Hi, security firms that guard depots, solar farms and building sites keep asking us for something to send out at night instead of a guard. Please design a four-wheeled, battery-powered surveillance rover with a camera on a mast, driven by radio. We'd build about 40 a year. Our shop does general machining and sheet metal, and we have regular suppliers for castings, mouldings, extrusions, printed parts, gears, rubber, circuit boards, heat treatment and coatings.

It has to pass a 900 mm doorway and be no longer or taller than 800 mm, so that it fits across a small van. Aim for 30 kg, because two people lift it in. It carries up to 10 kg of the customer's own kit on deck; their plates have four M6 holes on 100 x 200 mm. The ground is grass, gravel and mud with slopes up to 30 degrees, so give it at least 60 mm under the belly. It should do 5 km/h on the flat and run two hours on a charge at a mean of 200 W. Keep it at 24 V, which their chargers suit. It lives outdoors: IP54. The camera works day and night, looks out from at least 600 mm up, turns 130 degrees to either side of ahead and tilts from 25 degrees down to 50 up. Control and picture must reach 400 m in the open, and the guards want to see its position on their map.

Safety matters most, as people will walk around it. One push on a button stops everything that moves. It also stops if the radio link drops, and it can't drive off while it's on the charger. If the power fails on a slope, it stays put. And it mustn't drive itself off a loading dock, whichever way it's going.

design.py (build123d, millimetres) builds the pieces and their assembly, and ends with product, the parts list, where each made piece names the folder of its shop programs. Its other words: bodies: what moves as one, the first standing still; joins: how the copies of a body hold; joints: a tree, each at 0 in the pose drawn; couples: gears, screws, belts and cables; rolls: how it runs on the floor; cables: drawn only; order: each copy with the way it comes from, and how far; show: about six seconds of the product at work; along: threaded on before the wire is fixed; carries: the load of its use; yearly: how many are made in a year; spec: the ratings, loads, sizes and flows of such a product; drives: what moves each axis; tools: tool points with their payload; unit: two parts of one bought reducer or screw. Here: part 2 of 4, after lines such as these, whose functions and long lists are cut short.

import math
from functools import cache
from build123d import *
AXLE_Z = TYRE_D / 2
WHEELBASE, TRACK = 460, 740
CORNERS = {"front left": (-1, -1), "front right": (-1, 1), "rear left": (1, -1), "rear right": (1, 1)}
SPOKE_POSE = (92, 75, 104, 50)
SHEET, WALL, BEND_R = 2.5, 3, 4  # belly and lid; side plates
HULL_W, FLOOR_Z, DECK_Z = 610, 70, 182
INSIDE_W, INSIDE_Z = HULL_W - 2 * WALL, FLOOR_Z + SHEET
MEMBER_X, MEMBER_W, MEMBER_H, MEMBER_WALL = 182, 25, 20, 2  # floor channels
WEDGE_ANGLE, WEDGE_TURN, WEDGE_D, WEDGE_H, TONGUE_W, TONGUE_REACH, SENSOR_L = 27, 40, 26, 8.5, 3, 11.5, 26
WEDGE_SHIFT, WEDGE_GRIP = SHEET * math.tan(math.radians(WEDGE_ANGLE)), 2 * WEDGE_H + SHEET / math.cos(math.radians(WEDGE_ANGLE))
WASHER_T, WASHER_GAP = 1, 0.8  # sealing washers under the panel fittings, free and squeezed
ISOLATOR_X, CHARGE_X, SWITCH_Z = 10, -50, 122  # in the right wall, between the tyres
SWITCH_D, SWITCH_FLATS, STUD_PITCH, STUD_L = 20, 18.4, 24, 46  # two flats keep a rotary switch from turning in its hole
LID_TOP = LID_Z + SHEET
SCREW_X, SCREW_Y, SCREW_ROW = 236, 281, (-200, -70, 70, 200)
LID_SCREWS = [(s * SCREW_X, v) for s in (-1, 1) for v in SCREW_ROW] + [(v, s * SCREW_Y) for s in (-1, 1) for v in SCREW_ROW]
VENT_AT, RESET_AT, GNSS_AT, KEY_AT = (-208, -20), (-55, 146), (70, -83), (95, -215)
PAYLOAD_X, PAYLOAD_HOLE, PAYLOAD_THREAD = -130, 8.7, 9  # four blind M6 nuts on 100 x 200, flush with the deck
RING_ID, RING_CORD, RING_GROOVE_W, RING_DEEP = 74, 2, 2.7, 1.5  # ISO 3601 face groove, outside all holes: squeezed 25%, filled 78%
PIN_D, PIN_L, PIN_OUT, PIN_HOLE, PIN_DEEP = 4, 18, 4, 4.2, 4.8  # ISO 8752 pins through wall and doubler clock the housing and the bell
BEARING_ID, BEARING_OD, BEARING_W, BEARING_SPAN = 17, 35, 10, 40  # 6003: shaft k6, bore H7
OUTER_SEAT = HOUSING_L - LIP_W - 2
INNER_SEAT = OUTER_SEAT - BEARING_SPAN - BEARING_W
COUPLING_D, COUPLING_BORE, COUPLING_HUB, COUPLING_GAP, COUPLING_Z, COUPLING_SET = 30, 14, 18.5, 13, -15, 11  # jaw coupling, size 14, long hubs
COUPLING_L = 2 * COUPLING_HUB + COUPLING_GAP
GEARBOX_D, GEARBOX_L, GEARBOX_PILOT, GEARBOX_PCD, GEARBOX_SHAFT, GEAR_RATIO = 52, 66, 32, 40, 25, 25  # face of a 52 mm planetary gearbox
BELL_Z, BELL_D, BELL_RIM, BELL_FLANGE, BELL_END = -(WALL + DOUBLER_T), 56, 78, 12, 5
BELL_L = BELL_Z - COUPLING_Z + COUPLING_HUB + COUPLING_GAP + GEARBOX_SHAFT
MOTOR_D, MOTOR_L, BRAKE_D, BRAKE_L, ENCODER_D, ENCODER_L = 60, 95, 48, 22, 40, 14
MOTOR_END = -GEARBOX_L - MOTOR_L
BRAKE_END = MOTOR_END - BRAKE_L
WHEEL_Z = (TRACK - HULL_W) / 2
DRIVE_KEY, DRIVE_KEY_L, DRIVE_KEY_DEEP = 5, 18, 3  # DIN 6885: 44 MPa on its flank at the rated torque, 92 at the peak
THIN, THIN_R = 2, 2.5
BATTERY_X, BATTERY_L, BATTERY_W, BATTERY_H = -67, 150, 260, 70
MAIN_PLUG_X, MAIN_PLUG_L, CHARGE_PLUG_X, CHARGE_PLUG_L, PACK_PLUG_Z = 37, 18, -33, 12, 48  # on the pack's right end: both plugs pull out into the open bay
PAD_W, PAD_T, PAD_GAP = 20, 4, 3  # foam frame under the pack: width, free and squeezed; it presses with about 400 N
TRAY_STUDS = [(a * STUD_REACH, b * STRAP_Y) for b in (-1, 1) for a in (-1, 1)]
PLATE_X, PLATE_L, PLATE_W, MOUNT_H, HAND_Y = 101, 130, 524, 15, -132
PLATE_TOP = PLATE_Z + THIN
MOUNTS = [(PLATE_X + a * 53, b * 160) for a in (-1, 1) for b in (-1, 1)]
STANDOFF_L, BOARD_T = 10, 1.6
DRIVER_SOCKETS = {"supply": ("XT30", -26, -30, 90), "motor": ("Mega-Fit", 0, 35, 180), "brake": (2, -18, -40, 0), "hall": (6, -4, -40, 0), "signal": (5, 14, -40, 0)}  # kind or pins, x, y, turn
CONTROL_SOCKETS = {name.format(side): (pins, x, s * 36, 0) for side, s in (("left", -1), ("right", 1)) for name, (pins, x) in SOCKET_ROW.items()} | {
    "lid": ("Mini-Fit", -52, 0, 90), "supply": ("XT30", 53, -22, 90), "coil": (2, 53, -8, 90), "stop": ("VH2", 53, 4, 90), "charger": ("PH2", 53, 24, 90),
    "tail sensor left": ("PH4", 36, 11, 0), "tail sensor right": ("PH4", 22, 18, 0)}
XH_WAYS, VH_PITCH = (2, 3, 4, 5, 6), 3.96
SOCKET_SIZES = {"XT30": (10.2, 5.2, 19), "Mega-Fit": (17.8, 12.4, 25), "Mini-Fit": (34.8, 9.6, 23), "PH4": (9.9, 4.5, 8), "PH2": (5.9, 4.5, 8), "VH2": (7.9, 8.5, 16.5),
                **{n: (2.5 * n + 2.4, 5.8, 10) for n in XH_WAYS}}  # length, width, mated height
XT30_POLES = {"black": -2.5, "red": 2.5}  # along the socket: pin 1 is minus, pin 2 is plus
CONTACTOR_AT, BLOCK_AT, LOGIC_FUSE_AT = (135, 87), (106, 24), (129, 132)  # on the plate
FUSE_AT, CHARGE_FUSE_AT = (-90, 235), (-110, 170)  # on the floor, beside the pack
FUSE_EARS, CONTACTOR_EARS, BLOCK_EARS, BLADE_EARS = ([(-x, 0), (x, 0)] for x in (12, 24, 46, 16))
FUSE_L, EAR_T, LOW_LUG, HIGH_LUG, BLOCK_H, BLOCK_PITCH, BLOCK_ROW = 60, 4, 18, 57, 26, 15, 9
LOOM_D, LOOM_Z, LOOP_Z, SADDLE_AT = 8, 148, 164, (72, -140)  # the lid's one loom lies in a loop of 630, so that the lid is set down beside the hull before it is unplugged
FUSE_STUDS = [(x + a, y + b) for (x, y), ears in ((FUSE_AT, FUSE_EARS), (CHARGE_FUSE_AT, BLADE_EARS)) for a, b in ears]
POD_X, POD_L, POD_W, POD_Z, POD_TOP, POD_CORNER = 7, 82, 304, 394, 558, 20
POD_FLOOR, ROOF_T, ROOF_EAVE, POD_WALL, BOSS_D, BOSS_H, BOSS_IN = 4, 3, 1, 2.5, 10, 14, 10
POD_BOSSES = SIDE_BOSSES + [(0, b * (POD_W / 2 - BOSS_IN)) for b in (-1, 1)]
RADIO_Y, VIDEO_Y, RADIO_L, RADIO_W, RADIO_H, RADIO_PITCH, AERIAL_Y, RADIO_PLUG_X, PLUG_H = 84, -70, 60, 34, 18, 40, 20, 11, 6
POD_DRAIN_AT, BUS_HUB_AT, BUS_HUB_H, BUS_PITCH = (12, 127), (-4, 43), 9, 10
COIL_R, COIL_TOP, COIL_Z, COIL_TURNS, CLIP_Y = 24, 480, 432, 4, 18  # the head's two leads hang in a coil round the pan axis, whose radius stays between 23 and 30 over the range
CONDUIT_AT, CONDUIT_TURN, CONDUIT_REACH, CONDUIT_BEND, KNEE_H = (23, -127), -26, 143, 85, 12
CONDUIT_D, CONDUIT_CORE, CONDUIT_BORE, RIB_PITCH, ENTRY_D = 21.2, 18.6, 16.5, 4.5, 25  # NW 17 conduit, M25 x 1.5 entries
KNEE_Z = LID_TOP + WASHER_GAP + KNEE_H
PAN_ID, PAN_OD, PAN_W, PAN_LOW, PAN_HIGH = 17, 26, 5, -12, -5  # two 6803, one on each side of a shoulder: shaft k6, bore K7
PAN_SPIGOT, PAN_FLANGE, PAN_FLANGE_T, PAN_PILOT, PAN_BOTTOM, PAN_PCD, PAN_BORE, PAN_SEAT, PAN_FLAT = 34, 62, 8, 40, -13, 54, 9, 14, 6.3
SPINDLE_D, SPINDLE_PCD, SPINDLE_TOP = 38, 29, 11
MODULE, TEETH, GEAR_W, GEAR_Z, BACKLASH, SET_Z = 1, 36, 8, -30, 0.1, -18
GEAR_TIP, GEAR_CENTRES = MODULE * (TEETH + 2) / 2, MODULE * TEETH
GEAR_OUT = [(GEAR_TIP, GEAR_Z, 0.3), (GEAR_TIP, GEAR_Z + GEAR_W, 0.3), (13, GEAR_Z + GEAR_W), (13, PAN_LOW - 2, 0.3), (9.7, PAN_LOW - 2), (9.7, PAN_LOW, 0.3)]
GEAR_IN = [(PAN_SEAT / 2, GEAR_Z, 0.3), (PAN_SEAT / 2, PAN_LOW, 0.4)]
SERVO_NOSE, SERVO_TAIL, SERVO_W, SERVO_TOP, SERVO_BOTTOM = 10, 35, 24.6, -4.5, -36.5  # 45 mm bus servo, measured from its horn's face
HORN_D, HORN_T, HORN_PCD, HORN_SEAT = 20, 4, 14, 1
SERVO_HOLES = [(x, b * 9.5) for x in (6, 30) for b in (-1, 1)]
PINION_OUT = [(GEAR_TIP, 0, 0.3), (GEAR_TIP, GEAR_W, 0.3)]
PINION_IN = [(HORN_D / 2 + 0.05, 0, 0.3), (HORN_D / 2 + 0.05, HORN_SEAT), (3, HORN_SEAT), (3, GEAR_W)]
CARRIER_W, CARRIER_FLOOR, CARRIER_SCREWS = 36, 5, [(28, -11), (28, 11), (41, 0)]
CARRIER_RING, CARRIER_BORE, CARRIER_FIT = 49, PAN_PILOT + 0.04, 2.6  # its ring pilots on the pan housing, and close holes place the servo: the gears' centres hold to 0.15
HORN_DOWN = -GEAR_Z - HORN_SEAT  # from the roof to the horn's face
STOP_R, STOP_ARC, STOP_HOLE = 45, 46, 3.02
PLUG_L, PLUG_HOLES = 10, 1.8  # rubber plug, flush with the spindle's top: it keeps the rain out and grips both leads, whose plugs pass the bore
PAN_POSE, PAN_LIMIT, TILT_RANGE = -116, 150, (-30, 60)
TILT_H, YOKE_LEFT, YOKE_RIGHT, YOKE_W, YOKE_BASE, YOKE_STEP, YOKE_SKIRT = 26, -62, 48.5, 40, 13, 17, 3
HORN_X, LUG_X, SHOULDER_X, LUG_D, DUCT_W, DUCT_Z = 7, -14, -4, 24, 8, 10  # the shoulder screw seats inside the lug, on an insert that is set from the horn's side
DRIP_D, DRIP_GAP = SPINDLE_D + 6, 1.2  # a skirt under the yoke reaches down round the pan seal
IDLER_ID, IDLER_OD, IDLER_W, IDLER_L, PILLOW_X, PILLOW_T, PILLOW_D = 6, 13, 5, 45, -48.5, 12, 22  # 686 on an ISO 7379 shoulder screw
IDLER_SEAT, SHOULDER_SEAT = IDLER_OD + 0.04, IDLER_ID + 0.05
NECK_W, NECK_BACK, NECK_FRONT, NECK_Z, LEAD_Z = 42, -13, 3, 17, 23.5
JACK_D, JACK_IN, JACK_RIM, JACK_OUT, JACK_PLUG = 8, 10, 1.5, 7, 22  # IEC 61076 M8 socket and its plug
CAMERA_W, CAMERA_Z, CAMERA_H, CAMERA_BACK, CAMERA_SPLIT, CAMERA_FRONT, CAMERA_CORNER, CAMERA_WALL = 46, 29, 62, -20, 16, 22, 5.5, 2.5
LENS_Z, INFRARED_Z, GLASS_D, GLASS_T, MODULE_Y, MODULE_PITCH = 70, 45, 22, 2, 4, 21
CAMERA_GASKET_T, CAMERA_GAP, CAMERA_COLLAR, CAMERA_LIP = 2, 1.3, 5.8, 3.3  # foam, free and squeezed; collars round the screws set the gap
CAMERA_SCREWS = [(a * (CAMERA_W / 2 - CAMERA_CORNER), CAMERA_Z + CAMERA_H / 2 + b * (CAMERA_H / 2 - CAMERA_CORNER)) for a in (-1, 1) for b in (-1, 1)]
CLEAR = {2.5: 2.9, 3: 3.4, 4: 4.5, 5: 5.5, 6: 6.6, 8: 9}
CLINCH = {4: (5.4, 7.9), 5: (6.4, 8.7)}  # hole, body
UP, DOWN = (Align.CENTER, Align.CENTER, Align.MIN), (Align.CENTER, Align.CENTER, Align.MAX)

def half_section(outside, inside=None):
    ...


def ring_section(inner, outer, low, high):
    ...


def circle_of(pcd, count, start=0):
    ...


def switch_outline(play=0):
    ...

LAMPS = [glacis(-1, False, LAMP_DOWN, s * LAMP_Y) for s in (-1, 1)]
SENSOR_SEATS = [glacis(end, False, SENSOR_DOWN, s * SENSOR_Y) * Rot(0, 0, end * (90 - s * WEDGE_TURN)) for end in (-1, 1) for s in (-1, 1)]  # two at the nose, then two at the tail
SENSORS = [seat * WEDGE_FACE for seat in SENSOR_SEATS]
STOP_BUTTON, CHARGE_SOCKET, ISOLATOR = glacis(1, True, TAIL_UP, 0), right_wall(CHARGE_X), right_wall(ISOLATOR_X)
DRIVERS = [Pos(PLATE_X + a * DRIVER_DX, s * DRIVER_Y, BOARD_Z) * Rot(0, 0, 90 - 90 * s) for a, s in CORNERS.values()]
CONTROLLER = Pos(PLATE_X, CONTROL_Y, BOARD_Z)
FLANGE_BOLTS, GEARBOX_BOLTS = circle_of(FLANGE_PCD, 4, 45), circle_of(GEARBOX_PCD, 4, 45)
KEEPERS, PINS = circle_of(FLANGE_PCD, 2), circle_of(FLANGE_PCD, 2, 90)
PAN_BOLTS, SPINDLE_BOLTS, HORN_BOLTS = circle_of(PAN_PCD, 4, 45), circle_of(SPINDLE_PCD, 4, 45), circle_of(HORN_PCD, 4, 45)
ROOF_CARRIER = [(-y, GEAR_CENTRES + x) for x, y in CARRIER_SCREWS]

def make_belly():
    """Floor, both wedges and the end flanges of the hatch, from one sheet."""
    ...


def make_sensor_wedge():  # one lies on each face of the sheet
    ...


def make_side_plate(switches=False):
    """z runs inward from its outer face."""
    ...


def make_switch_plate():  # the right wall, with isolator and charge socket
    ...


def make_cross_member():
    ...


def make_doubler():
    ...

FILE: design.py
def tooth_gaps():
    """The spaces between involute teeth of 20 degrees; a tooth stands on +x."""
    pitch, angle = GEAR_CENTRES / 2, math.radians(20)
    base, root = pitch * math.cos(angle), pitch - 1.25 * MODULE
    involute = lambda a: math.tan(a) - a
    half_gap = lambda r: (math.pi * MODULE / 2 + BACKLASH) / (2 * pitch) - involute(angle) + involute(math.acos(min(base / r, 1)))
    flank = [(r * math.cos(half_gap(r)), r * math.sin(half_gap(r))) for r in (root, pitch - 0.5 * MODULE, pitch + 0.3 * MODULE, GEAR_TIP + 0.2)]
    other = [(x, -y) for x, y in flank]
    with BuildSketch(mode=Mode.PRIVATE) as gap:
        with BuildLine():
            Spline(*flank)
            Spline(*other)
            Line(flank[0], other[0])
            Line(flank[-1], other[-1])
        make_face()
    with BuildSketch(mode=Mode.PRIVATE) as gaps:
        with PolarLocations(0, TEETH, 180 / TEETH):
            add(gap.sketch)
    return gaps.sketch


def make_pan_gear():
    with BuildPart() as gear:
        revolve(half_section(GEAR_OUT, GEAR_IN))
        extrude(tooth_gaps(), GEAR_Z - 1, dir=(0, 0, 1), mode=Mode.SUBTRACT)
        with Locations(Pos(0, 0, SET_Z) * Rot(0, 90, 0)):  # M4
            Cylinder(2, GEAR_TIP, align=UP, mode=Mode.SUBTRACT)
    return gear.part


def make_pan_pinion():
    with BuildPart() as pinion:
        revolve(half_section(PINION_OUT, PINION_IN))
        extrude(tooth_gaps(), GEAR_W + 1, both=True, mode=Mode.SUBTRACT)
        with Locations(*HORN_BOLTS):
            Hole(CLEAR[3] / 2)
    return pinion.part


def make_servo_carrier():  # hangs under the roof; drawn in the servo's frame
    low, back, post, ring = SERVO_BOTTOM - CARRIER_FLOOR, SERVO_TAIL + 12, GEAR_TIP + 3, HORN_DOWN + PAN_BOTTOM
    with BuildPart() as carrier:
        with BuildSketch(Plane.XZ):
            Polygon((-4, low), (back, low), (back, HORN_DOWN), (post, HORN_DOWN), (post, SERVO_TOP), (-4, SERVO_BOTTOM + 12), align=None)
        extrude(amount=CARRIER_W / 2, both=True)
        fillet(carrier.edges().filter_by(Axis.Z).group_by(Axis.X)[-1], 4)
        with BuildSketch(Plane.XY.offset(ring)):
            with Locations((-GEAR_CENTRES, 0)):
                Circle(CARRIER_RING / 2)
                Rectangle(GEAR_CENTRES + post, CARRIER_W, align=(Align.MIN, Align.CENTER))
        extrude(amount=-PAN_FLANGE_T - PAN_BOTTOM - 0.5)
        with Locations((post, 0, ring)):  # the arm is deeper beyond the housing's flange
            Box(post + GEAR_CENTRES - PAN_FLANGE / 2 - 1, CARRIER_W, -PAN_BOTTOM - 2, align=(Align.MAX, Align.CENTER, Align.MIN))
        with Locations((-GEAR_CENTRES, 0)):
            Hole(CARRIER_BORE / 2)
        with Locations((0, 0, SERVO_BOTTOM)):
            Box(4 * back, SERVO_W + 0.5, ring - SERVO_BOTTOM, align=UP, mode=Mode.SUBTRACT)
        with Locations(*[(x, y, low) for x, y in SERVO_HOLES]):
            Hole(CARRIER_FIT / 2, CARRIER_FLOOR)
        with Locations(*[(x, y, HORN_DOWN) for x, y in CARRIER_SCREWS]):  # M4 inserts
            Hole(2.5, 8)
    return carrier.part


# ======== Head
def make_yoke():
    """Stands on the spindle's flange, with the idler's pillow on one side and the servo's cheek on the other."""
    cheek = HORN_X - SERVO_BOTTOM
    with BuildPart() as yoke:
        with BuildSketch(Plane.XY.offset(-YOKE_SKIRT)) as plan:
            Polygon((YOKE_LEFT, -YOKE_W / 2), (YOKE_RIGHT, -YOKE_W / 2), (YOKE_RIGHT, SERVO_TAIL), (HORN_X + 4, SERVO_TAIL), (HORN_X + 4, YOKE_W / 2), (YOKE_LEFT, YOKE_W / 2), align=None)
            fillet(plan.vertices().group_by(Axis.X)[0], 8)
            Circle(DRIP_D / 2)
        extrude(amount=YOKE_SKIRT + YOKE_BASE)
        with BuildSketch(Plane.XY.offset(YOKE_BASE)):
            with Locations((YOKE_LEFT, 0)):
                RectangleRounded(YOKE_W, YOKE_W, 8, align=(Align.MIN, Align.CENTER))
        extrude(amount=YOKE_STEP - YOKE_BASE)
        with BuildSketch(Plane.YZ.offset(PILLOW_X)):
            with Locations((0, TILT_H)):
                Circle(PILLOW_D / 2)
                Rectangle(PILLOW_D, TILT_H - YOKE_BASE, align=(Align.CENTER, Align.MAX))
        extrude(amount=PILLOW_T)
        with BuildSketch(Plane.YZ.offset(cheek)) as side:
            Polygon((-YOKE_W / 2, YOKE_BASE), (SERVO_TAIL, YOKE_BASE), (SERVO_TAIL, TILT_H + SERVO_W / 2 + 0.7), (-SERVO_NOSE, TILT_H + SERVO_W / 2 + 0.7), align=None)
            fillet(side.vertices().group_by(Axis.Y)[-1], 3)
        extrude(amount=YOKE_RIGHT - cheek)
        with BuildSketch(Plane.XY.offset(-YOKE_SKIRT)):  # lug for the pan stop
            with BuildLine(mode=Mode.PRIVATE) as arc:
                CenterArc((0, 0), STOP_R, 180 - STOP_ARC / 2 + 4, STOP_ARC - 8)
            SlotArc(arc.edge(), 6)
        extrude(amount=-3.5)
        Cylinder(DRIP_D / 2, SPINDLE_TOP - ROOF_T - DRIP_GAP, align=DOWN)
        Cylinder(SPINDLE_D / 2 + 0.15, SPINDLE_TOP, align=DOWN, mode=Mode.SUBTRACT)
        Hole(PAN_BORE / 2 + 2)
        with Locations((0, 0, 3)):  # cable ducts
            Box(2 * YOKE_RIGHT, DUCT_W, YOKE_BASE - 3, align=(Align.MIN, Align.CENTER, Align.MIN), mode=Mode.SUBTRACT)
            Box(DUCT_W, YOKE_W, YOKE_BASE - 3, align=(Align.CENTER, Align.MIN, Align.MIN), mode=Mode.SUBTRACT)
        with Locations(*[(x, y, YOKE_BASE) for x, y in SPINDLE_BOLTS]):
            CounterBoreHole(CLEAR[3] / 2, 3.2, YOKE_BASE - 7)
        with Locations(Pos(PILLOW_X, 0, TILT_H) * Rot(0, -90, 0)):
            Hole(IDLER_SEAT / 2, IDLER_W)  # the bearing is bonded in
            Hole(IDLER_OD / 2 - 1, PILLOW_T)
            Cone(IDLER_OD / 2, IDLER_OD / 2 + 0.5, 0.5, align=DOWN, mode=Mode.SUBTRACT)
        with Locations(*[Pos(YOKE_RIGHT, y, TILT_H + z) * Rot(0, 90, 0) for y, z in SERVO_HOLES]):
            Hole(CLEAR[2.5] / 2, YOKE_RIGHT - cheek)
    return yoke.part


def camera_shape(inset=0):
    """The camera's outline, or taken in by inset, which leaves a boss round each screw."""
    with BuildSketch(mode=Mode.PRIVATE) as shape:
        with Locations((0, CAMERA_Z + CAMERA_H / 2)):
            RectangleRounded(CAMERA_W - 2 * inset, CAMERA_H - 2 * inset, CAMERA_CORNER - inset)
        if inset:
            with Locations(*CAMERA_SCREWS):
                Circle(2.5 + inset, mode=Mode.SUBTRACT)
    return shape.sketch


def camera_outline(y, inset=0):
    return Plane.XZ.offset(-y) * camera_shape(inset)


def make_camera_gasket():
    with BuildPart() as gasket:
        with BuildSketch():
            add(camera_shape())
            add(camera_shape(CAMERA_WALL), mode=Mode.SUBTRACT)
            with Locations(*CAMERA_SCREWS):
                Circle(CAMERA_COLLAR / 2 + 0.1, mode=Mode.SUBTRACT)
        extrude(amount=CAMERA_GASKET_T)
    return gasket.part


def make_camera_body():
    face = CAMERA_SPLIT - CAMERA_GAP
    with BuildPart() as body:
        extrude(camera_outline(face), face - CAMERA_BACK, dir=(0, -1, 0))
        fillet(body.edges().group_by(Axis.Y)[0], 2)
        with Locations((0, NECK_BACK, NECK_Z)):
            Box(NECK_W, NECK_FRONT - NECK_BACK, CAMERA_Z - NECK_Z + 2, align=(Align.CENTER, Align.MIN, Align.MIN))
        with BuildSketch(Plane.YZ.offset(LUG_X)):
            Circle(LUG_D / 2)
            Polygon((-LUG_D / 2 + 1, 0), (LUG_D / 2 - 1, 0), (NECK_FRONT, NECK_Z), (NECK_BACK, NECK_Z), align=None)
        extrude(amount=HORN_X + HORN_SEAT - LUG_X)
        extrude(camera_outline(CAMERA_SPLIT, CAMERA_WALL), CAMERA_SPLIT - CAMERA_BACK - CAMERA_WALL, dir=(0, -1, 0), mode=Mode.SUBTRACT)
        with Locations((0, NECK_BACK + CAMERA_WALL, NECK_Z + CAMERA_WALL)):  # way for the lead
            Box(24, NECK_FRONT - NECK_BACK - 2 * CAMERA_WALL, CAMERA_Z - NECK_Z + 1, align=(Align.CENTER, Align.MIN, Align.MIN), mode=Mode.SUBTRACT)
        with Locations(Pos(NECK_W / 2, (NECK_BACK + NECK_FRONT) / 2, LEAD_Z) * Rot(0, 90, 0)):
            Hole(JACK_D / 2 + 0.1, NECK_W / 2)
        with Locations(Pos(HORN_X + HORN_SEAT, 0, 0) * Rot(0, 90, 0)):
            Hole(HORN_D / 2 + 0.15, HORN_SEAT)
            Hole(3, HORN_X + HORN_SEAT - SHOULDER_X)  # M5 insert
        with Locations(Pos(LUG_X, 0, 0) * Rot(0, -90, 0)):
            Hole(SHOULDER_SEAT / 2, SHOULDER_X - LUG_X)
            with Locations(*HORN_BOLTS):
                Hole(CLEAR[3] / 2, HORN_X - LUG_X)
        with Locations(*[Pos(x, face, z) * Rot(-90, 0, 0) for x, z in CAMERA_SCREWS]):  # M3 inserts
            Hole(2, 8)
    return body.part


def make_camera_front():
    facing = lambda x, y, z: Pos(x, y, z) * Rot(-90, 0, 0)
    posts = [facing(x, MODULE_Y, LENS_Z + z) for x, z in circle_of(MODULE_PITCH * math.sqrt(2), 4, 45)]
    with BuildPart() as front:
        extrude(camera_outline(CAMERA_SPLIT), CAMERA_FRONT - CAMERA_SPLIT, dir=(0, 1, 0))
        chamfer(front.edges().group_by(Axis.Y)[-1], 1)
        extrude(camera_outline(CAMERA_SPLIT, CAMERA_WALL + 0.25), CAMERA_LIP, dir=(0, -1, 0))
        with Locations(*[facing(x, CAMERA_SPLIT, z) for x, z in CAMERA_SCREWS]):
            Cylinder(CAMERA_COLLAR / 2, CAMERA_GAP, align=DOWN)
        with Locations(*posts):
            Cylinder(2.5, CAMERA_SPLIT - MODULE_Y, align=UP)
            Hole(0.85, 7)
        with Locations(facing(0, CAMERA_FRONT, LENS_Z)):
            CounterBoreHole(7.5, GLASS_D / 2 + 0.15, GLASS_T)
        with Locations(facing(0, CAMERA_FRONT, INFRARED_Z)):
            CounterBoreHole(9.1, GLASS_D / 2 + 0.15, GLASS_T)
        with Locations(*[facing(x, CAMERA_FRONT, z) for x, z in CAMERA_SCREWS]):
            CounterBoreHole(CLEAR[3] / 2, 3.1, 3)
    return front.part


def make_window():
    with BuildPart() as window:
        Cylinder(GLASS_D / 2, GLASS_T, align=UP)
    return window.part


# ======== Standard parts
@cache
def round_part(*outside, bore=0):
    """A plain turned part through radius and height, with a straight bore."""
    with BuildPart() as part:
        revolve(half_section(list(outside), [(bore / 2, outside[0][1]), (bore / 2, outside[-1][1])]))
    return part.part


def socketed(blank, top, across, depth):
    with BuildPart() as screw:
        add(blank)
        with BuildSketch(Plane.XY.offset(top)):
            RegularPolygon(across / 2, 6, major_radius=False)
        extrude(amount=-depth, mode=Mode.SUBTRACT)
    return screw.part


@cache
def cap_screw(d, length):
    head, key = {2.5: (4.5, 2), 3: (5.5, 2.5), 4: (7, 3), 5: (8.5, 4), 6: (10, 5), 8: (13, 6)}[d]
    return socketed(round_part((d / 2, -length, min(0.12 * d, 0.6)), (d / 2, 0), (head / 2, 0), (head / 2, d, 0.1 * d)), d, key, 0.55 * d)


@cache
def button_screw(d, length):
    head, high, key = 1.9 * d, 0.55 * d, {3: 2, 4: 2.5, 5: 3}[d]
    with BuildPart() as blank:
        with BuildSketch(Plane.XZ):
            with BuildLine():
                Polyline((0.4 * d, high), (0, high), (0, -length), (0.38 * d, -length), (d / 2, 0.12 * d - length), (d / 2, 0), (head / 2, 0), (head / 2, 0.15 * high))
                RadiusArc((head / 2, 0.15 * high), (0.4 * d, high), -d)
            make_face()
        revolve()
    return socketed(blank.part, high, key, 0.6 * high)


def set_screw(d, length):
    return socketed(round_part((d / 2, -length, 0.12 * d), (d / 2, 0)), 0, d / 2, 0.5 * d)


@cache
def nut(d, across, high, collar=0):
    """A hexagon nut; collar: the height of a locknut's insert."""
    with BuildPart() as part:
        with BuildSketch():
            RegularPolygon(across / 2, 6, major_radius=False)
        extrude(amount=high)
        bevel = min(0.08 * across, high / 4)
        revolve(half_section([(across / 2, 0), (0.58 * across, bevel), (0.58 * across, high - bevel), (across / 2, high)]), mode=Mode.INTERSECT)
        if collar:
            revolve(half_section([(0.47 * across, high), (0.47 * across, high + collar, 0.07 * across)]))
        Hole(d / 2)
    return part.part


def ring(inner, outer, high):
    return round_part((outer / 2, 0), (outer / 2, high), bore=inner)


def clinch_nut(d):
    shank, body = CLINCH[d]
    return round_part((shank / 2, -0.9), (shank / 2, 0), (body / 2, 0), (body / 2, 2), bore=d)


def stud(d, length):
    return round_part((d / 2, 0), (d / 2, length, 0.12 * d))


def insert(d, length):
    return round_part((d / 2 + 0.5, -length), (d / 2 + 0.5, 0), bore=d)


def inner_ring(bore, outside, width):
    land = (bore + 0.32 * (outside - bore)) / 2
    with BuildPart() as part:
        revolve(half_section([(land, 0), (land, width)], [(bore / 2, 0, 0.3), (bore / 2, width, 0.3)]))
    return part.part


def outer_ring(bore, outside, width):
    land, race = (bore + 0.32 * (outside - bore)) / 2 + 0.05, (bore + 0.7 * (outside - bore)) / 2
    with BuildPart() as part:
        revolve(half_section([(outside / 2, 0, 0.3), (outside / 2, width, 0.3)], [(race, 0), (race, 0.3), (land, 0.3), (land, width - 0.3), (race, width - 0.3), (race, width)]))
    return part.part


def circlip(inner, outer, thickness):
    with BuildPart() as clip:
        revolve(ring_section(inner, outer, 0, thickness), revolution_arc=335)
    return clip.part


def make_lip_seal(bore, outside, width):
    shaft, rim, back = bore / 2, outside / 2, width / 4
    with BuildPart() as seal:
        revolve(half_section([(rim, 0, 0.5), (rim, width)], [(rim - back, 0), (rim - back, width - back), (shaft + 1.7, width - back), (shaft + 1.7, 0.15 * width), (shaft + 0.8, 0.15 * width),
                                                             (shaft - 0.15, 0.35 * width), (shaft + 0.7, 0.65 * width), (shaft + 0.7, width)]))
    return seal.part


def make_o_ring():
    with BuildPart() as o_ring:
        Torus((RING_ID + RING_CORD) / 2, RING_CORD / 2)
    return o_ring.part


def make_payload_nut():
    """Its knurled shank bites into the lid's hole, and a screw draws its shoulder against the lid's underside, which is z = 0."""
    with BuildPart() as blind:
        revolve(half_section([(4.2, -9, 1), (4.2, -3), (5.5, -3), (5.5, 0), (PAYLOAD_HOLE / 2 + 0.05, 0), (PAYLOAD_HOLE / 2 + 0.05, SHEET)]))
        with Locations((0, 0, SHEET)):
            Hole(3, PAYLOAD_THREAD)
    return blind.part


def key(width, length, square_end=False):
    """Lies along z from 0, and stands out along x."""
    with BuildPart() as part:
        with BuildSketch(Plane.YZ):
            with Locations((0, length / 2)):
                SlotOverall(length, width, rotation=90)
            if square_end:
                Rectangle(width, length / 2, align=(Align.CENTER, Align.MIN))
        extrude(amount=width)
    return part.part


def jaws(count, start, low, high):
    with BuildPart(mode=Mode.PRIVATE) as jaw:
        revolve(ring_section(16, COUPLING_D + 1, low, high), revolution_arc=36)
    return [Rot(0, 0, start - 18 + 360 * k / count) * jaw.part for k in range(count)]


def make_coupling_hub():
    with BuildPart() as hub:
        Cylinder(COUPLING_D / 2, COUPLING_HUB + COUPLING_GAP - 1, align=UP)
        with BuildPart(mode=Mode.SUBTRACT):
            with Locations((0, 0, COUPLING_HUB)):
                Cylinder(COUPLING_D / 2 + 0.2, COUPLING_GAP, align=UP)
            add(jaws(3, 30, COUPLING_HUB, COUPLING_L), mode=Mode.SUBTRACT)
        revolve(half_section([(COUPLING_BORE / 2 + 0.5, 0), (COUPLING_BORE / 2, 0.5), (COUPLING_BORE / 2, COUPLING_HUB)]), mode=Mode.SUBTRACT)
        Box(COUPLING_BORE / 2 + 2.3, DRIVE_KEY, COUPLING_HUB, align=(Align.MIN, Align.CENTER, Align.MIN), mode=Mode.SUBTRACT)
        with Locations(Pos(0, 0, COUPLING_SET) * Rot(0, 90, 0)):
            Cylinder(2, COUPLING_D, align=UP, mode=Mode.SUBTRACT)
    return hub.part


def make_coupling_spider():
    with BuildPart() as spider:
        revolve(ring_section(8, COUPLING_D, 0, COUPLING_GAP))
        add(jaws(6, 30, 0, COUPLING_GAP), mode=Mode.SUBTRACT)
    return spider.part


def make_gearbox():
    with BuildPart() as gearbox:
        revolve(half_section([(GEARBOX_D / 2, -GEARBOX_L), (GEARBOX_D / 2, 0, 0.5), (GEARBOX_PILOT / 2 - 0.02, 0), (GEARBOX_PILOT / 2 - 0.02, 3, 0.4)],
                             [(4.05, -GEARBOX_L), (4.05, -60), (21, -60), (21, -14), (COUPLING_BORE / 2 + 0.04, -14), (COUPLING_BORE / 2 + 0.04, 3)]))
        with Locations(*GEARBOX_BOLTS):
            Hole(2.5, 10)
    return gearbox.part


def make_gearbox_output():
    """Output shaft with its key, and the planet stages as one drum round the sun."""
    tip = GEARBOX_SHAFT
    with BuildPart() as output:
        revolve(half_section([(20, -58), (20, -14.1), (COUPLING_BORE / 2 - 0.01, -14.1), (COUPLING_BORE / 2 - 0.01, tip, 0.5)], [(6.1, -58), (6.1, -34.9), (0, -34.9), (0, tip)]))
        with Locations((0, 0, tip)):
            Box(COUPLING_BORE / 2 + DRIVE_KEY - DRIVE_KEY_DEEP, DRIVE_KEY, COUPLING_HUB, align=(Align.MIN, Align.CENTER, Align.MAX))
    return output.part


def make_motor_stator():
    with BuildPart() as stator:
        revolve(half_section([(MOTOR_D / 2, MOTOR_END, 1.5), (MOTOR_D / 2, -GEARBOX_L, 1.5)],
                             [(4.05, MOTOR_END), (4.05, MOTOR_END + 10), (15, MOTOR_END + 10), (15, -GEARBOX_L - 8), (4.05, -GEARBOX_L - 8), (4.05, -GEARBOX_L)]))
        with Locations((MOTOR_D / 2, 0, MOTOR_END + 13)):  # outlet of the leads
            Box(6, 12, 20)
    return stator.part


def make_motor_rotor():
    """Encoder magnet, brake disc, magnets and sun pinion."""
    return round_part((10, BRAKE_END - 8), (10, BRAKE_END - 3), (4, BRAKE_END - 3), (4, MOTOR_END - 5.8), (19, MOTOR_END - 5.8), (19, MOTOR_END - 2.2), (4, MOTOR_END - 2.2), (4, MOTOR_END + 10.1), (8, MOTOR_END + 10.1),
                      (8, MOTOR_END + 20), (14.5, MOTOR_END + 20), (14.5, -GEARBOX_L - 14), (8, -GEARBOX_L - 14), (8, -GEARBOX_L - 8.1), (4, -GEARBOX_L - 8.1), (4, -58), (6, -58), (6, -35))


def make_brake():
    """Drawn released; its springs, armature and coil are one body"""
    with BuildPart() as brake:
        revolve(half_section([(BRAKE_D / 2, BRAKE_END, 1), (BRAKE_D / 2, MOTOR_END)], [(6, BRAKE_END), (6, MOTOR_END - 6), (20, MOTOR_END - 6), (20, MOTOR_END - 2), (6, MOTOR_END - 2), (6, MOTOR_END)]))
        with Locations((BRAKE_D / 2, 0, MOTOR_END - BRAKE_L / 2)):
            Box(4, 8, 7)
    return brake.part


def make_encoder():
    with BuildPart() as encoder:
        revolve(half_section([(ENCODER_D / 2, -ENCODER_L, 1), (ENCODER_D / 2, 0)], [(0, -ENCODER_L), (0, -10), (17, -10), (17, 0)]))
        with Locations((ENCODER_D / 2, 0, -ENCODER_L / 2)):
            Box(4, 12, 7)
    return encoder.part


def make_battery():
    with BuildPart() as battery:
        Box(BATTERY_L, BATTERY_W, BATTERY_H, align=UP)
        fillet(battery.edges(), 3)
        with Locations((MAIN_PLUG_X, BATTERY_W / 2, PACK_PLUG_Z)):  # XT90 socket with its plug
            Box(22, 2 * MAIN_PLUG_L, 11)
        with Locations((CHARGE_PLUG_X, BATTERY_W / 2, PACK_PLUG_Z)):  # charge socket with its plug
            Box(11, 2 * CHARGE_PLUG_L, 6)
    return battery.part


def make_rubber_mount():
    with BuildPart() as mount:
        Cylinder(7.5, MOUNT_H, align=UP)
        Hole(2, 6.5)
        with Locations((0, 0, MOUNT_H)):
            Hole(2, 5)
    return mount.part


@cache
def connector(kind):
    """A keyed board socket with its plug pushed home."""
    length, width, high = SOCKET_SIZES[kind]
    with BuildPart() as pair:
        Box(length, width, 0.7 * high, align=UP)
        chamfer(pair.edges().filter_by(Axis.Z).group_by(Axis.X)[0], 1.2 if kind == "XT30" else 0.3)
        Box(length - 1.8, width - 1.4, high, align=UP)
    return pair.part


def make_fuse_holder():
    with BuildPart() as holder:
        Box(FUSE_L, 22, EAR_T, align=UP)
        with GridLocations(FUSE_L - 12, 0, 2, 1):
            Box(12, 18, LOW_LUG + 5, align=UP)
        with Locations((0, 8, LOW_LUG)):  # the fuse
            Box(40, 4, 10)
        with Locations(*FUSE_EARS):
            Hole(CLEAR[4] / 2)
    return holder.part


def make_blade_fuse():
    with BuildPart() as holder:
        Box(42, 14, EAR_T, align=UP)
        Box(22, 14, LOW_LUG, align=UP)
        with Locations((0, 0, LOW_LUG)):  # the fuse
            Box(4, 11, 5, align=UP)
        with Locations(*BLADE_EARS):
            Hole(CLEAR[4] / 2)
    return holder.part


def make_contactor():
    with BuildPart() as contactor:
        with BuildSketch():
            SlotOverall(60, 20)
        extrude(amount=EAR_T)
        Cylinder(19, HIGH_LUG - 6, align=UP)
        with GridLocations(0, STUD_PITCH, 1, 2):
            Cylinder(5, HIGH_LUG + 6, align=UP)
        with Locations((0, -19, 30)):  # coil socket
            Box(10, 10, 7)
        with Locations(*CONTACTOR_EARS):
            Hole(CLEAR[4] / 2)
    return contactor.part


def make_distribution_block():
    with BuildPart() as block:
        Box(102, 30, EAR_T, align=UP)
        with GridLocations(0, 2 * BLOCK_ROW, 1, 2):
            Box(82, 12, BLOCK_H - 3, align=UP)
        with GridLocations(BLOCK_PITCH, 2 * BLOCK_ROW, 5, 2):
            Cylinder(4.5, BLOCK_H, align=UP)
        with Locations((-BLOCK_PITCH / 2, 0)), GridLocations(BLOCK_PITCH, 0, 4, 1):  # the fuses
            Box(11, 4, BLOCK_H + 4, align=UP)
        with Locations(*BLOCK_EARS):
            Hole(CLEAR[4] / 2)
    return block.part


def make_isolator():
    """Its neck goes out through the wall; its shoulder is z = 0. Both studs wear rubber boots, which aren't drawn"""
    with BuildPart() as isolator:
        revolve(half_section([(22, -32, 2), (22, 0, 1)]))
        extrude(switch_outline(), 10, dir=(0, 0, 1))
        Cylinder(8.5, 14, align=UP)
        Box(6, 15, 28, align=UP)  # grip
        with GridLocations(0, STUD_PITCH, 1, 2):
            Cylinder(5, STUD_L, align=DOWN)
    return isolator.part


def make_key_switch():
    """With its weather cap on; its flange's underside is z = 0."""
    with BuildPart() as switch:
        revolve(half_section([(13, 0), (13, 3, 0.8), (9.5, 3), (9.5, 23, 2)]))
        extrude(switch_outline(), 10, dir=(0, 0, -1))
        Cylinder(8, 24, align=DOWN)
    return switch.part


def make_wire_saddle(base, high, lead_d):
    """Its base sticks to z = 0; the lead passes along x."""
    with BuildPart() as saddle:
        Box(base, base, 2, align=UP)
        Box(5, lead_d + 4, high + lead_d / 2 + 2, align=UP)
        with Locations(Pos(0, 0, high) * Rot(0, 90, 0)):
            Hole(lead_d / 2)
    return saddle.part


def make_pod_drain():
    """Its slots let water out at the level of the floor; the filter in its head isn't drawn"""
    with BuildPart() as drain:
        revolve(half_section([(6, -10, 0.5), (6, 0), (9, 0), (9, 6, 1)], [(3.5, -10), (3.5, 3), (1, 3), (1, 6)]))
        with Locations((0, 0, -WASHER_GAP - POD_FLOOR)):
            Box(12, 2, 10, align=DOWN, mode=Mode.SUBTRACT)
    return drain.part


def make_bus_hub():
    with BuildPart() as hub:
        Box(3 * BUS_PITCH + 2, 12, 4, align=UP)
        with GridLocations(BUS_PITCH, 0, 3, 1):  # sockets with their plugs
            Box(7, 4, BUS_HUB_H, align=UP)
    return hub.part


def make_satellite_receiver():
    with BuildPart() as receiver:
        Box(30, 30, 15, align=UP)
        fillet(receiver.edges().filter_by(Axis.Z), 5)
        fillet(receiver.edges().group_by(Axis.Z)[-1], 2)
        Cylinder(6, 10, align=DOWN)
    return receiver.part


def make_thumb_screw():
    with BuildPart() as screw:
        revolve(half_section([(2.5, -10, 0.5), (2.5, 0), (6.5, 0, 0.5), (6.5, 8, 0.8)]))
        with PolarLocations(7, 10):
            Hole(1.2)
    return screw.part


def conduit_path(start, end):
    """The conduit's middle, from a height under the pod to a distance short of the elbow's knee."""
    with BuildLine(Plane.XZ, mode=Mode.PRIVATE) as path:
        FilletPolyline((0, start), (0, KNEE_Z + CONDUIT_REACH), (CONDUIT_REACH - end / math.sqrt(2), KNEE_Z + end / math.sqrt(2)), radius=CONDUIT_BEND)
    return path.wire()


def make_conduit():
    path = conduit_path(POD_Z - WASHER_GAP - 4, 16)
    steps = 2 * int(path.length / RIB_PITCH) + 1
    rings = [(k + share, d) for k in range(steps) for d in [CONDUIT_CORE if k % 2 else CONDUIT_D] for share in (0.2 * (k > 0), 1 - 0.2 * (k < steps - 1))]
    across = lambda step, d: Wire.make_circle(d / 2, Plane(path @ (step / steps), (0, 1, 0), path % (step / steps)))
    with BuildPart() as conduit:
        add(Solid.make_loft([across(*ring) for ring in rings], ruled=True), clean=False)
        add(Solid.sweep(Face(across(0, CONDUIT_BORE)), path), mode=Mode.SUBTRACT, clean=False)
    return conduit.part


def conduit_entry(elbow):
    with BuildPart() as fitting:
        with BuildSketch():
            RegularPolygon(15, 6, major_radius=False)
        extrude(amount=4)
        Cylinder(ENTRY_D / 2, 10, align=DOWN)
        Hole(CONDUIT_BORE / 2)
        if elbow:
            mouth = Vector(-1, 0, 1).normalized()
            with BuildLine() as path:
                FilletPolyline((0, 0, 3), (0, 0, KNEE_H), Vector(0, 0, KNEE_H) + mouth * 30, radius=15)
            with BuildSketch(Plane.XY.offset(3)):
                Circle(13)
                Circle(CONDUIT_BORE / 2, mode=Mode.SUBTRACT)
            sweep(path=path.line)
            with Locations(Plane(Vector(0, 0, KNEE_H) + mouth * 16, z_dir=mouth)):
                Cylinder(CONDUIT_D / 2, 15, align=UP, mode=Mode.SUBTRACT)
        else:
            revolve(half_section([(13, 4), (13, 16, 0.8)], [(CONDUIT_D / 2, 4), (CONDUIT_D / 2, 16, 0.5)]))
    return fitting.part


def make_radio(sockets):
    with BuildPart() as radio:
        Box(RADIO_W, RADIO_L, RADIO_H, align=UP)
        fillet(radio.edges().filter_by(Axis.Z), 3)
        with Locations((0, 0, RADIO_H)):
            with GridLocations(6, 0, 5, 1):  # cooling grooves
                Box(2.5, 22, 4, mode=Mode.SUBTRACT)
            with Locations((0, AERIAL_Y)):  # SMA socket
                Cylinder(3.175, 7, align=UP)
            with Locations(*[(RADIO_PLUG_X, y) for y in (AERIAL_Y, -AERIAL_Y)[:sockets]]):  # sockets with their plugs
                Box(4, 7, PLUG_H, align=UP)
        with GridLocations(0, RADIO_PITCH, 1, 2):
            Hole(1.5, 8)
    return radio.part


def make_aerial():
    with BuildPart() as aerial:
        revolve(half_section([(5, 0), (5, 22), (4, 26), (3.2, 105, 1.5)], [(3.175, 0), (3.175, 6), (0, 6), (0, 105)]))
    return aerial.part

def make_servo():
    with BuildPart() as servo:
        with BuildSketch(Plane.XY.offset(SERVO_BOTTOM)):
            with Locations(((SERVO_TAIL - SERVO_NOSE) / 2, 0)):
                RectangleRounded(SERVO_TAIL + SERVO_NOSE, SERVO_W, 2)
        extrude(amount=SERVO_TOP - SERVO_BOTTOM)
        with Locations((SERVO_TAIL, 0, -20)):  # sealed socket with its plug
            Box(2 * PLUG_H, 10, 6)
        with Locations((0, 0, SERVO_TOP)):
            Hole(3.05, 10)
        with Locations(*[(x, y, SERVO_BOTTOM) for x, y in SERVO_HOLES]):
            Hole(1.25, 6)
    return servo.part


def make_servo_horn():
    with BuildPart() as horn:
        revolve(half_section([(3, SERVO_TOP - 9.9), (3, -HORN_T), (HORN_D / 2, -HORN_T), (HORN_D / 2, 0, 0.3)]))
        with Locations(*HORN_BOLTS):
            Hole(1.5)
    return horn.part


def make_spindle_plug():
    """Each hole is slit to the outside, so that it goes round a finished lead; the slits close in the bore and aren't drawn"""
    with BuildPart() as plug:
        revolve(half_section([(PAN_BORE / 2 + 0.5, 0, 0.8), (PAN_BORE / 2 + 0.5, PLUG_L)]))
        with GridLocations(0, 2 * PLUG_HOLES, 1, 2):
            Hole(1.5)
    return plug.part


def make_camera_plug():
    with BuildPart() as plug:
        revolve(half_section([(5, 0, 0.3), (5, 8, 0.5), (4, 8), (4, 16), (2.8, JACK_PLUG)], [(JACK_D / 2, 0), (JACK_D / 2, JACK_OUT), (0, JACK_OUT), (0, JACK_PLUG)]))
    return plug.part


def make_camera_module():
    with BuildPart() as module:
        Box(25, 25, 1.6, align=DOWN)
        Box(14, 14, 7, align=UP)
        Cylinder(6.9, 15, align=UP)
        Box(12, 4, 1.6 + 4, align=DOWN)  # sockets of its lead and the lamp's, with their plugs
        with GridLocations(MODULE_PITCH, MODULE_PITCH, 2, 2):
            Hole(1.2)
    return module.part


# ======== Places
FLIP, ALONG_X, SEALED = Rot(180, 0, 0), Rot(0, 90, 0), Pos(0, 0, WASHER_GAP)
SIDES = [Plane((0, s * HULL_W / 2, AXLE_Z), (s, 0, 0), (0, -s, 0)).location for s in (-1, 1)]
AXLES = [Plane((a * WHEELBASE / 2, s * HULL_W / 2, AXLE_Z), (-s, 0, 0), (0, s, 0)).location for a, s in CORNERS.values()]
SHAFTS = [axle * Rot(0, 0, turn) for axle, turn in zip(AXLES, SPOKE_POSE)]
WHEELS = [shaft * Pos(0, 0, WHEEL_Z) for shaft in SHAFTS]
BELLS = [axle * Pos(0, 0, BELL_Z) * Rot(0, 0, 90 - 90 * a * s) for axle, (a, s) in zip(AXLES, CORNERS.values())]  # windows and leads face the hull's middle
MOTORS = [bell * Pos(0, 0, -BELL_L) for bell in BELLS]
INNER_WEDGES = [seat * Pos(-WEDGE_SHIFT, 0, -SHEET) * Rot(0, 180, 0) for seat in SENSOR_SEATS]
M16_FITTINGS = [*((place, SHEET) for place in LAMPS), *((place, WEDGE_GRIP) for place in SENSORS), (CHARGE_SOCKET, WALL)]  # with what each one clamps
COUPLING_HUBS = [shaft * hub for shaft in SHAFTS for hub in (Pos(0, 0, COUPLING_Z) * FLIP, Pos(0, 0, COUPLING_Z - COUPLING_L))]
TRAY = Pos(BATTERY_X, 0, INSIDE_Z)
BATTERY = TRAY * Pos(0, 0, THIN + PAD_GAP)
SOCKETS = [(name, kind, board * Pos(x, y, BOARD_T) * Rot(0, 0, turn), carrier)
           for board, prefix, table, carrier in [*((d, f"{corner} board ", DRIVER_SOCKETS, f"Driver board-{k + 1}") for k, (d, corner) in enumerate(zip(DRIVERS, CORNERS))), (CONTROLLER, "", CONTROL_SOCKETS, "Controller board-1")]
           for name, (kind, x, y, turn) in ((prefix + n, v) for n, v in table.items())]
SOCKET_NAMES = {"XT30": "Power connector", "Mega-Fit": "Motor connector", "Mini-Fit": "Lid connector", "PH4": "Sensor connector", "PH2": "Charger connector", "VH2": "Stop connector",
                **{n: f"Connector {n} way" for n in XH_WAYS}}
FLOOR, ROOF = Pos(POD_X, 0, POD_Z), Pos(POD_X, 0, POD_TOP - ROOF_T)
POD_INSIDE = FLOOR * Pos(0, 0, POD_FLOOR)
RADIOS = [POD_INSIDE * Pos(0, RADIO_Y), POD_INSIDE * Pos(0, VIDEO_Y) * Rot(0, 0, 180)]
ROOF_SCREWS = POD_BOSSES + ROOF_CARRIER + PAN_BOLTS
CONDUIT = Pos(*CONDUIT_AT) * Rot(0, 0, CONDUIT_TURN)
SPINDLE = ROOF * Rot(0, 0, PAN_POSE + 90)
YOKE = SPINDLE * Pos(0, 0, SPINDLE_TOP)
CAMERA = YOKE * Pos(0, 0, TILT_H)
PAN_SERVO = ROOF * Pos(0, GEAR_CENTRES, GEAR_Z + HORN_SEAT) * Rot(0, 0, 90)
PINION = PAN_SERVO * Rot(0, 0, 180 / TEETH - PAN_POSE % (360 / TEETH))
TILT_SERVO = CAMERA * Plane((HORN_X, 0, 0), (0, 1, 0), (-1, 0, 0)).location
FACING = Rot(-90, 0, 0)
JACK = CAMERA * Pos(NECK_W / 2, (NECK_BACK + NECK_FRONT) / 2, LEAD_Z) * ALONG_X


# ======== Wiring
# 24 V drive rail: the pack (20 Ah, 70 A peak) -> 60 A fuse -> isolator -> contactor -> distribution block, in 6 mm2 -> a 20 A fuse and a 2.5 mm2 pair for each driver board.
# The controller shares out 55 A at most among the four. All of this stays in the hull; the lid carries no power lead.
# Precharge: on each driver board a diode and 1 kOhm fill the DC link from the run line. The controller closes the contactor once the run line has been live for 2 s.
# Wheel motors: 8 A rated and 17 A for five seconds, each from its driver board's three half bridges by 3 x 1.5 mm2. A second lead brings the Hall sensors and the winding's thermistor.
# Brakes, 24 V 0.25 A each, on the run line, switched by the driver boards. Springs apply them: 4 x 0.5 N m x 25 hold 390 N at the tyres, and 30 degrees with the payload ask 220.
# Charging, 29.4 V 5 A: socket -> 7.5 A fuse beside the pack -> the pack's charge port, whose minus the pack's protection switches; nothing else joins that minus.
# The charger's plug bridges the socket's two pilot pins, which a two-core lead takes to the controller, and the controller then keeps the contactor open.
# 24 V logic feed, 3.3 A: from the isolator's side of the contactor, through a 5 A fuse, to the controller board.
# 24 V run line, 2.5 A: from there through the stop button's normally closed contact and the key switch. It feeds the contactor's coil (0.2 A, switched by the controller as well),
# in each signal lead a driver board's gates, logic and brake, and a 12 V converter for both servos (one bus, 1 A each at most). So the stop button cuts all six drives, and the brakes fall in.
# 12 V 1.5 A, from the controller: the video transmitter with camera and infrared lamp, and the two flood lamps.
# 5 V 1 A, from the controller: radio modem, satellite receiver and the four drop sensors, each with its own trigger and timer input.
# 3.3 V 0.3 A, from the controller: its processor, the inertial sensor, the reset switch, and the four encoders, each on its own timer input.
# Power leads and those under 3 mm are single wires; the others have several cores. Leads that run together are tied; the ties aren't drawn
POLES = ((-1.25, "red"), (1.25, "black"))  # the two wires of a two-way plug


def at(place, *point):
    return (place * Pos(*point)).position


def lead(d, colour, corners, radii={}, bodies={}):
    """A cable along straight legs, bent at each corner; bodies says from which corner on another body carries it."""
    points = [Vector(p) for p in corners]
    ways = [(b - a).normalized() for a, b in zip(points, points[1:])]
    stations = [(0, points[0], ways[0])]
    for k, (point, a, b) in enumerate(zip(points[1:], ways, ways[1:]), 1):
        reach = radii.get(k, 3.2 * d) * math.tan(math.radians(a.get_angle(b)) / 2)
        stations += [(k, point - a * reach, a), (k, point + b * reach, b)] if reach > 0.01 else [(k, point, a)]
    stations.append((len(ways), points[-1], ways[-1]))
    body = lambda k: ["hull", *(name for start, name in bodies.items() if k >= start)][-1]
    return {"d": d, "finish": f"{colour} rubber", "through": [[body(k), [round(v, 2) for v in p], [round(v, 4) for v in way]] for k, p, way in stations]}


def plug(name, along=0):
    kind, place = next((kind, place) for socket, kind, place, _ in SOCKETS if socket == name)
    return at(place, along, 0, SOCKET_SIZES[kind][2])


def lane(z, *places):
    return [(x, y, z) for x, y, *_ in places]


def drop(z, end):
    return [(end.X, end.Y, z), end]


def terminal(k, colour):
    """On the distribution block: four fused ways and the feed, and the negative bus beside them."""
    return Vector(BLOCK_AT[0] + (k - 2) * BLOCK_PITCH, BLOCK_AT[1] + (BLOCK_ROW if colour == "black" else -BLOCK_ROW), PLATE_TOP + BLOCK_H)


def power_leads():
    low, high, (fuse_x, fuse_y), (relay_x, relay_y) = INSIDE_Z + LOW_LUG, PLATE_TOP + HIGH_LUG, FUSE_AT, CONTACTOR_AT
    blade = lambda centre, z: [Vector(centre[0] + x, centre[1], z + LOW_LUG) for x in (-7, 7)]
    plus, minus = (at(BATTERY, MAIN_PLUG_X + x, BATTERY_W / 2 + MAIN_PLUG_L, PACK_PLUG_Z) for x in (-5.5, 5.5))
    lower, upper = at(ISOLATOR, 5, -STUD_PITCH / 2, -STUD_L), at(ISOLATOR, 0, STUD_PITCH / 2, -WALL - WASHER_GAP - STUD_L)
    bus = terminal(0, "black") - Vector(11, 0, BLOCK_H - LOW_LUG)
    yield lead(6, "red", [plus, (plus.X, 195, plus.Z), (-142, 195, 105), (-142, fuse_y, low), (fuse_x - FUSE_L / 2, fuse_y, low)])
    yield lead(6, "red", [(fuse_x + FUSE_L / 2, fuse_y, low), (-45, fuse_y, low), (-18, lower.Y, lower.Z), lower])
    yield lead(6, "red", [upper, (upper.X, 150, upper.Z + 4), *lane(high, (50, relay_y + STUD_PITCH / 2), (relay_x - 5, relay_y + STUD_PITCH / 2))])
    yield lead(6, "red", [(relay_x, relay_y - STUD_PITCH / 2 - 5, high), *drop(high, terminal(4, "red"))])
    yield lead(6, "black", [minus, *lane(minus.Z, (minus.X, 190), (22, 190), (22, 120)), (22, bus.Y, bus.Z), bus])
    fuse_in, fuse_out = blade(LOGIC_FUSE_AT, PLATE_TOP)
    yield lead(2.5, "red", [*lane(high, (relay_x, relay_y + STUD_PITCH / 2 + 5), (relay_x, relay_y + 27)), *drop(high, fuse_in)])
    for colour, start, x in (("red", fuse_out, 164), ("black", terminal(4, "black"), 168)):
        end, z = plug("supply", XT30_POLES[colour]), 134 - 0.6 * XT30_POLES[colour]
        yield lead(2.5, colour, [*drop(z, start)[::-1], *lane(z, (x, start.Y), (x, end.Y + 14)), *drop(z, end)])
    fuse_in, fuse_out = blade(CHARGE_FUSE_AT, INSIDE_Z)
    plus, minus = (at(BATTERY, CHARGE_PLUG_X + x, BATTERY_W / 2 + CHARGE_PLUG_L, PACK_PLUG_Z) for x in (-3, 3))
    pin = lambda x: [at(CHARGE_SOCKET * SEALED, x, 0, z) for z in (-14, -30)]
    yield lead(2.5, "red", [*pin(4), *drop(SWITCH_Z, fuse_in)])
    yield lead(2.5, "red", [*drop(plus.Z, fuse_out)[::-1], plus])
    yield lead(2.5, "black", [*pin(0), (minus.X, 185, minus.Z), minus])
    yield lead(3.5, "grey", [*pin(-4), *lane(155, (CHARGE_X + 4, 225), (105, 225), (162, 168), (162, 0)), *drop(155, plug("charger"))])
    for p, colour in POLES:
        end = plug("coil", p)
        yield lead(1.8, colour, [*lane(PLATE_TOP + 30, (relay_x - p, relay_y - 24), (relay_x - p, 52 - p), (168 - p, 52 - p), (168 - p, end.Y)), *drop(PLATE_TOP + 30, end)])
        yield lead(1.8, colour, [at(STOP_BUTTON * SEALED, 4 * p, 0, -32), (turn := at(STOP_BUTTON, 4 * p, 0, -42)), *drop(turn.Z, plug("stop", math.copysign(VH_PITCH / 2, p)))])
    for corner, (a, s) in CORNERS.items():
        for colour, along in XT30_POLES.items():
            start, end, z = terminal(a + 1 + (s < 0), colour), plug(f"{corner} board supply", along), 138 + 0.8 * along * s
            yield lead(3.4, colour, [*drop(z, start)[::-1], (start.X - 2 * along * (s < 0), s * 150, z), *[(end.X - 25, end.Y, z)] * (s < 0 < a), *drop(z, end)])


def drive_leads():
    for (corner, (a, s)), motor in zip(CORNERS.items(), MOTORS):
        start, end = at(motor, MOTOR_D / 2 + 3, 0, MOTOR_END + 8), plug(f"{corner} board motor")
        yield lead(7, "grey", [start, (a * 174, start.Y, start.Z), *lane(150, (a * 174, end.Y if a < 0 else s * 200)), *drop(150, end)])
        for name, d, start, (x, y, z) in (("hall", 4, at(motor, MOTOR_D / 2 + 3, 0, MOTOR_END + 19), (184, 152, 118)), ("brake", 3.5, at(motor, BRAKE_D / 2 + 2, 0, MOTOR_END - BRAKE_L / 2), (191, 158, 113))):
            end = plug(f"{corner} board {name}")
            way = lane(z, *[(a * x, s * 90)] * (name == "brake"), (a * x, s * y), *[(10, s * y)] * (a < 0))
            yield lead(d, "grey", [start, (a * x, start.Y, start.Z), *way, *drop(z + 11, end)])
        start, end = plug(f"{corner} board signal"), plug(f"{corner} driver")
        x = end.X if s < 0 else BLOCK_AT[0] + a * BLOCK_PITCH / 2
        yield lead(4, "blue", [*drop(132, start)[::-1], *lane(132, (x, s * 155), *[(x, 5)] * (s > 0)), *drop(132, end)])
        if a > 0:
            start, end = at(motor, ENCODER_D / 2 + 2, 0, BRAKE_END - ENCODER_L / 2), plug(f"{corner} encoder")
            yield lead(4, "grey", [start, *lane(start.Z, (190, start.Y), (170, end.Y)), *drop(start.Z, end)])


def nose_leads():
    """They go round the pack's left end, one above the other, so that it lifts out."""
    for side, s, lamp, sensor, motor in zip(("left", "right"), (-1, 1), LAMPS, SENSORS, MOTORS):
        turn = at(lamp, 0, 0, -23.5)
        ways = {f"sensor {side}": [at(sensor * SEALED, 0, 0, -SENSOR_L), at(sensor, 0, 0, -SENSOR_L - 12)],
                f"lamp {side}": [at(lamp * SEALED, 0, 0, -12), turn, (turn.X, s * 28, turn.Z)],
                f"front {side} encoder": [at(motor, ENCODER_D / 2 + x, 0, BRAKE_END - ENCODER_L / 2) for x in (2, 14)]}
        for k, (name, way) in enumerate(ways.items()):
            end, z = plug(name), 128 + 6 * s + 4 * k
            yield lead(3.5, "grey", [*way, *lane(z, (-155, Vector(way[-1]).Y), (-155, -140), (end.X, -140)), *drop(z, end)])


def tail_leads():
    """They pass above the contactor coil's wires, and between the leads of stop button and charger."""
    for side, sensor in zip(("left", "right"), SENSORS[2:]):
        end = plug(f"tail sensor {side}")
        yield lead(3.5, "grey", [at(sensor * SEALED, 0, 0, -SENSOR_L), at(sensor, 0, 0, -SENSOR_L - 12), (185, end.Y, 126), *drop(126, end)])


def lid_leads():
    """One loom from the controller to the saddle; there it branches."""
    (x, y), start = SADDLE_AT, plug("lid")
    branch = lambda across, on: lane(LOOP_Z, (x + across, y), (x + across, y + on))
    yield lead(LOOM_D, "black", [start, *lane(LOOM_Z, start, (start.X, -170), (-135, -170), (-135, -230), (x, -230)), (x, -185, LOOP_Z), (x, y, LOOP_Z)])
    yield lead(3.5, "black", [*branch(-2, 25), (*GNSS_AT, LOOP_Z), (*GNSS_AT, LID_TOP + WASHER_GAP - 10)])
    yield lead(3.5, "grey", [*branch(0, 15), *lane(151, (x + 25, y + 15), (x + 25, y - 20), KEY_AT), (*KEY_AT, LID_TOP + WASHER_GAP - 24)])
    yield lead(3.5, "grey", [*branch(-2, 12), *lane(159, (60, -100), (60, RESET_AT[1]), (-15, RESET_AT[1])), (*RESET_AT, 148), (*RESET_AT, LID_TOP + WASHER_GAP - 24)])
    inside = lambda *points: [at(FLOOR, a, b, z - POD_Z) for a, b, z in points]
    supply = lambda radio: at(radio, RADIO_PLUG_X, AERIAL_Y, RADIO_H + PLUG_H)
    for k, z, way in ((-1, 436, drop(436, supply(RADIOS[1]))), (0, 421, [*inside((9, -95, 421), (9, 10, 421)), *drop(421, bus_socket(0))]), (1, 421, [*inside((15, -95, 421), (15, 55, 421), (15, 80, 436)), *drop(436, supply(RADIOS[0]))])):
        rise = [at(CONDUIT, reach, 4.3 * k, high) for reach, high in ((CONDUIT_REACH, LOOP_Z), (CONDUIT_REACH, KNEE_Z), (0, KNEE_Z + CONDUIT_REACH), (0, z))]
        yield lead(4, "black", [*branch(2, 26 + 4.3 * k), (rise[0].X + 4.3 * k, y + 26 + 4.3 * k, LOOP_Z), *rise, *way], {4: 15, 5: CONDUIT_BEND})
    zigzag = [(-14, 43, 428), (-14, 92, 428), (-14, 92, 450), (-14, 40, 450), (-14, 40, 472), (0, 94, 472)]
    tail = at(PAN_SERVO, SERVO_TAIL + PLUG_H, 0, -20)
    yield lead(3, "black", [bus_socket(-1), *inside(*zigzag, (0, 94, tail.Z)), tail])


def bus_socket(k):
    return at(POD_INSIDE, BUS_HUB_AT[0] + k * BUS_PITCH, BUS_HUB_AT[1], BUS_HUB_H)


def head_leads():
    """Each goes from its socket through a clip, up the coil and through the spindle."""
    quarters = 4 * COIL_TURNS
    tail, neck = at(TILT_SERVO, SERVO_TAIL + PLUG_H, 0, -20), (NECK_BACK + NECK_FRONT) / 2
    ends = {1: (bus_socket(1), [at(YOKE, 0, 52, DUCT_Z), at(YOKE, HORN_X + 20, 52, TILT_H), tail]),
            -1: (at(RADIOS[1], RADIO_PLUG_X, -AERIAL_Y, RADIO_H + PLUG_H), [at(YOKE, 62, -PLUG_HOLES, DUCT_Z), at(CAMERA, 62, neck, LEAD_Z), at(JACK, 0, 0, JACK_RIM + JACK_PLUG)])}
    for s, (start, way) in ends.items():
        coil = [at(Pos(POD_X, 0) * Rot(0, 0, -90 * k), s * COIL_R, -s * COIL_R, COIL_Z + (COIL_TOP - COIL_Z) * k / (quarters - 1)) for k in range(quarters)]
        corners = [*drop(COIL_Z, start)[::-1], (POD_X + s * COIL_R, s * 2 * CLIP_Y, COIL_Z), *coil, *(at(YOKE, 0, s * PLUG_HOLES, z) for z in (-72, -PLUG_L, DUCT_Z)), *way]
        top = 3 + quarters
        yield lead(3, "black", corners, dict.fromkeys(range(3, top - 1), COIL_R - 1) | dict.fromkeys((top + 3, top + 4), 13 if s < 0 else 9.6), {top + 1: "pan", **({top + 4: "tilt"} if s < 0 else {})})
    back = MODULE_Y - 5.6
    yield lead(3, "black", [at(JACK, 0, 0, -JACK_IN), *(at(CAMERA, 1, y, z) for y, z in ((neck, LEAD_Z), (-13, LENS_Z), (back, LENS_Z)))], bodies={0: "tilt"})
    for p, colour in POLES:
        yield lead(1.4, colour, [at(CAMERA, p - 3.5, y, z) for y, z in ((back, LENS_Z), (-7, LENS_Z), (-7, INFRARED_Z), (CAMERA_SPLIT - CAMERA_LIP - 3, INFRARED_Z))], bodies={0: "tilt"})


if __name__ == "__main__":
    piece = cache(lambda make, *sizes: make(*sizes))
    wheel_bearing, pan_bearing, idler = (BEARING_ID, BEARING_OD, BEARING_W), (PAN_ID, PAN_OD, PAN_W), (IDLER_ID, IDLER_OD, IDLER_W)
    bearing_seats = [axle * Pos(0, 0, z) for axle in AXLES for z in (OUTER_SEAT - BEARING_W, INNER_SEAT)]
    assembly = Compound(children=[
        Location() * make_belly(),  # Belly-1
        SIDES[0] * make_side_plate(),  # Side plate-1
        SIDES[1] * make_switch_plate(),  # Switch plate-1
        *[Pos(a * MEMBER_X, 0, INSIDE_Z + MEMBER_H) * piece(make_cross_member) for a in (-1, 1)],  # Cross member
        *[axle * Pos(0, 0, BELL_Z) * piece(make_doubler) for axle in AXLES],  # Doubler
        *[axle * Pos(x, y, PIN_OUT) * round_part((PIN_D / 2, -PIN_L, 0.5), (PIN_D / 2, 0, 0.5), bore=2.4) for axle in AXLES for x, y in PINS],  # Locating pin
        *[Pos(x, y, DECK_Z - (SHEET if abs(x) == SCREW_X else WALL)) * FLIP * clinch_nut(5) for x, y in LID_SCREWS],  # Deck nut
        *[Pos(BATTERY_X + x, y, FLOOR_Z) * stud(5, 15) for x, y in TRAY_STUDS],  # Tray stud
        *[Pos(x, y, FLOOR_Z) * stud(4, 8) for x, y in MOUNTS],  # Mount stud
        *[Pos(x, y, FLOOR_Z) * stud(4, 15) for x, y in FUSE_STUDS],  # Fuse stud
        *[place * SEALED * round_part((8, -12), (8, 0), (11, 0), (11, 3, 0.8), (8, 3), (8, 2)) for place in LAMPS],  # Flood lamp
        *[place * SEALED * Pos(0, 0, 2) * round_part((8, 0), (8, 1), (5, 2.2), (2, 2.6)) for place in LAMPS],  # Lamp lens
        *[place * piece(make_sensor_wedge) for place in (*SENSOR_SEATS, *INNER_WEDGES)],  # Sensor wedge
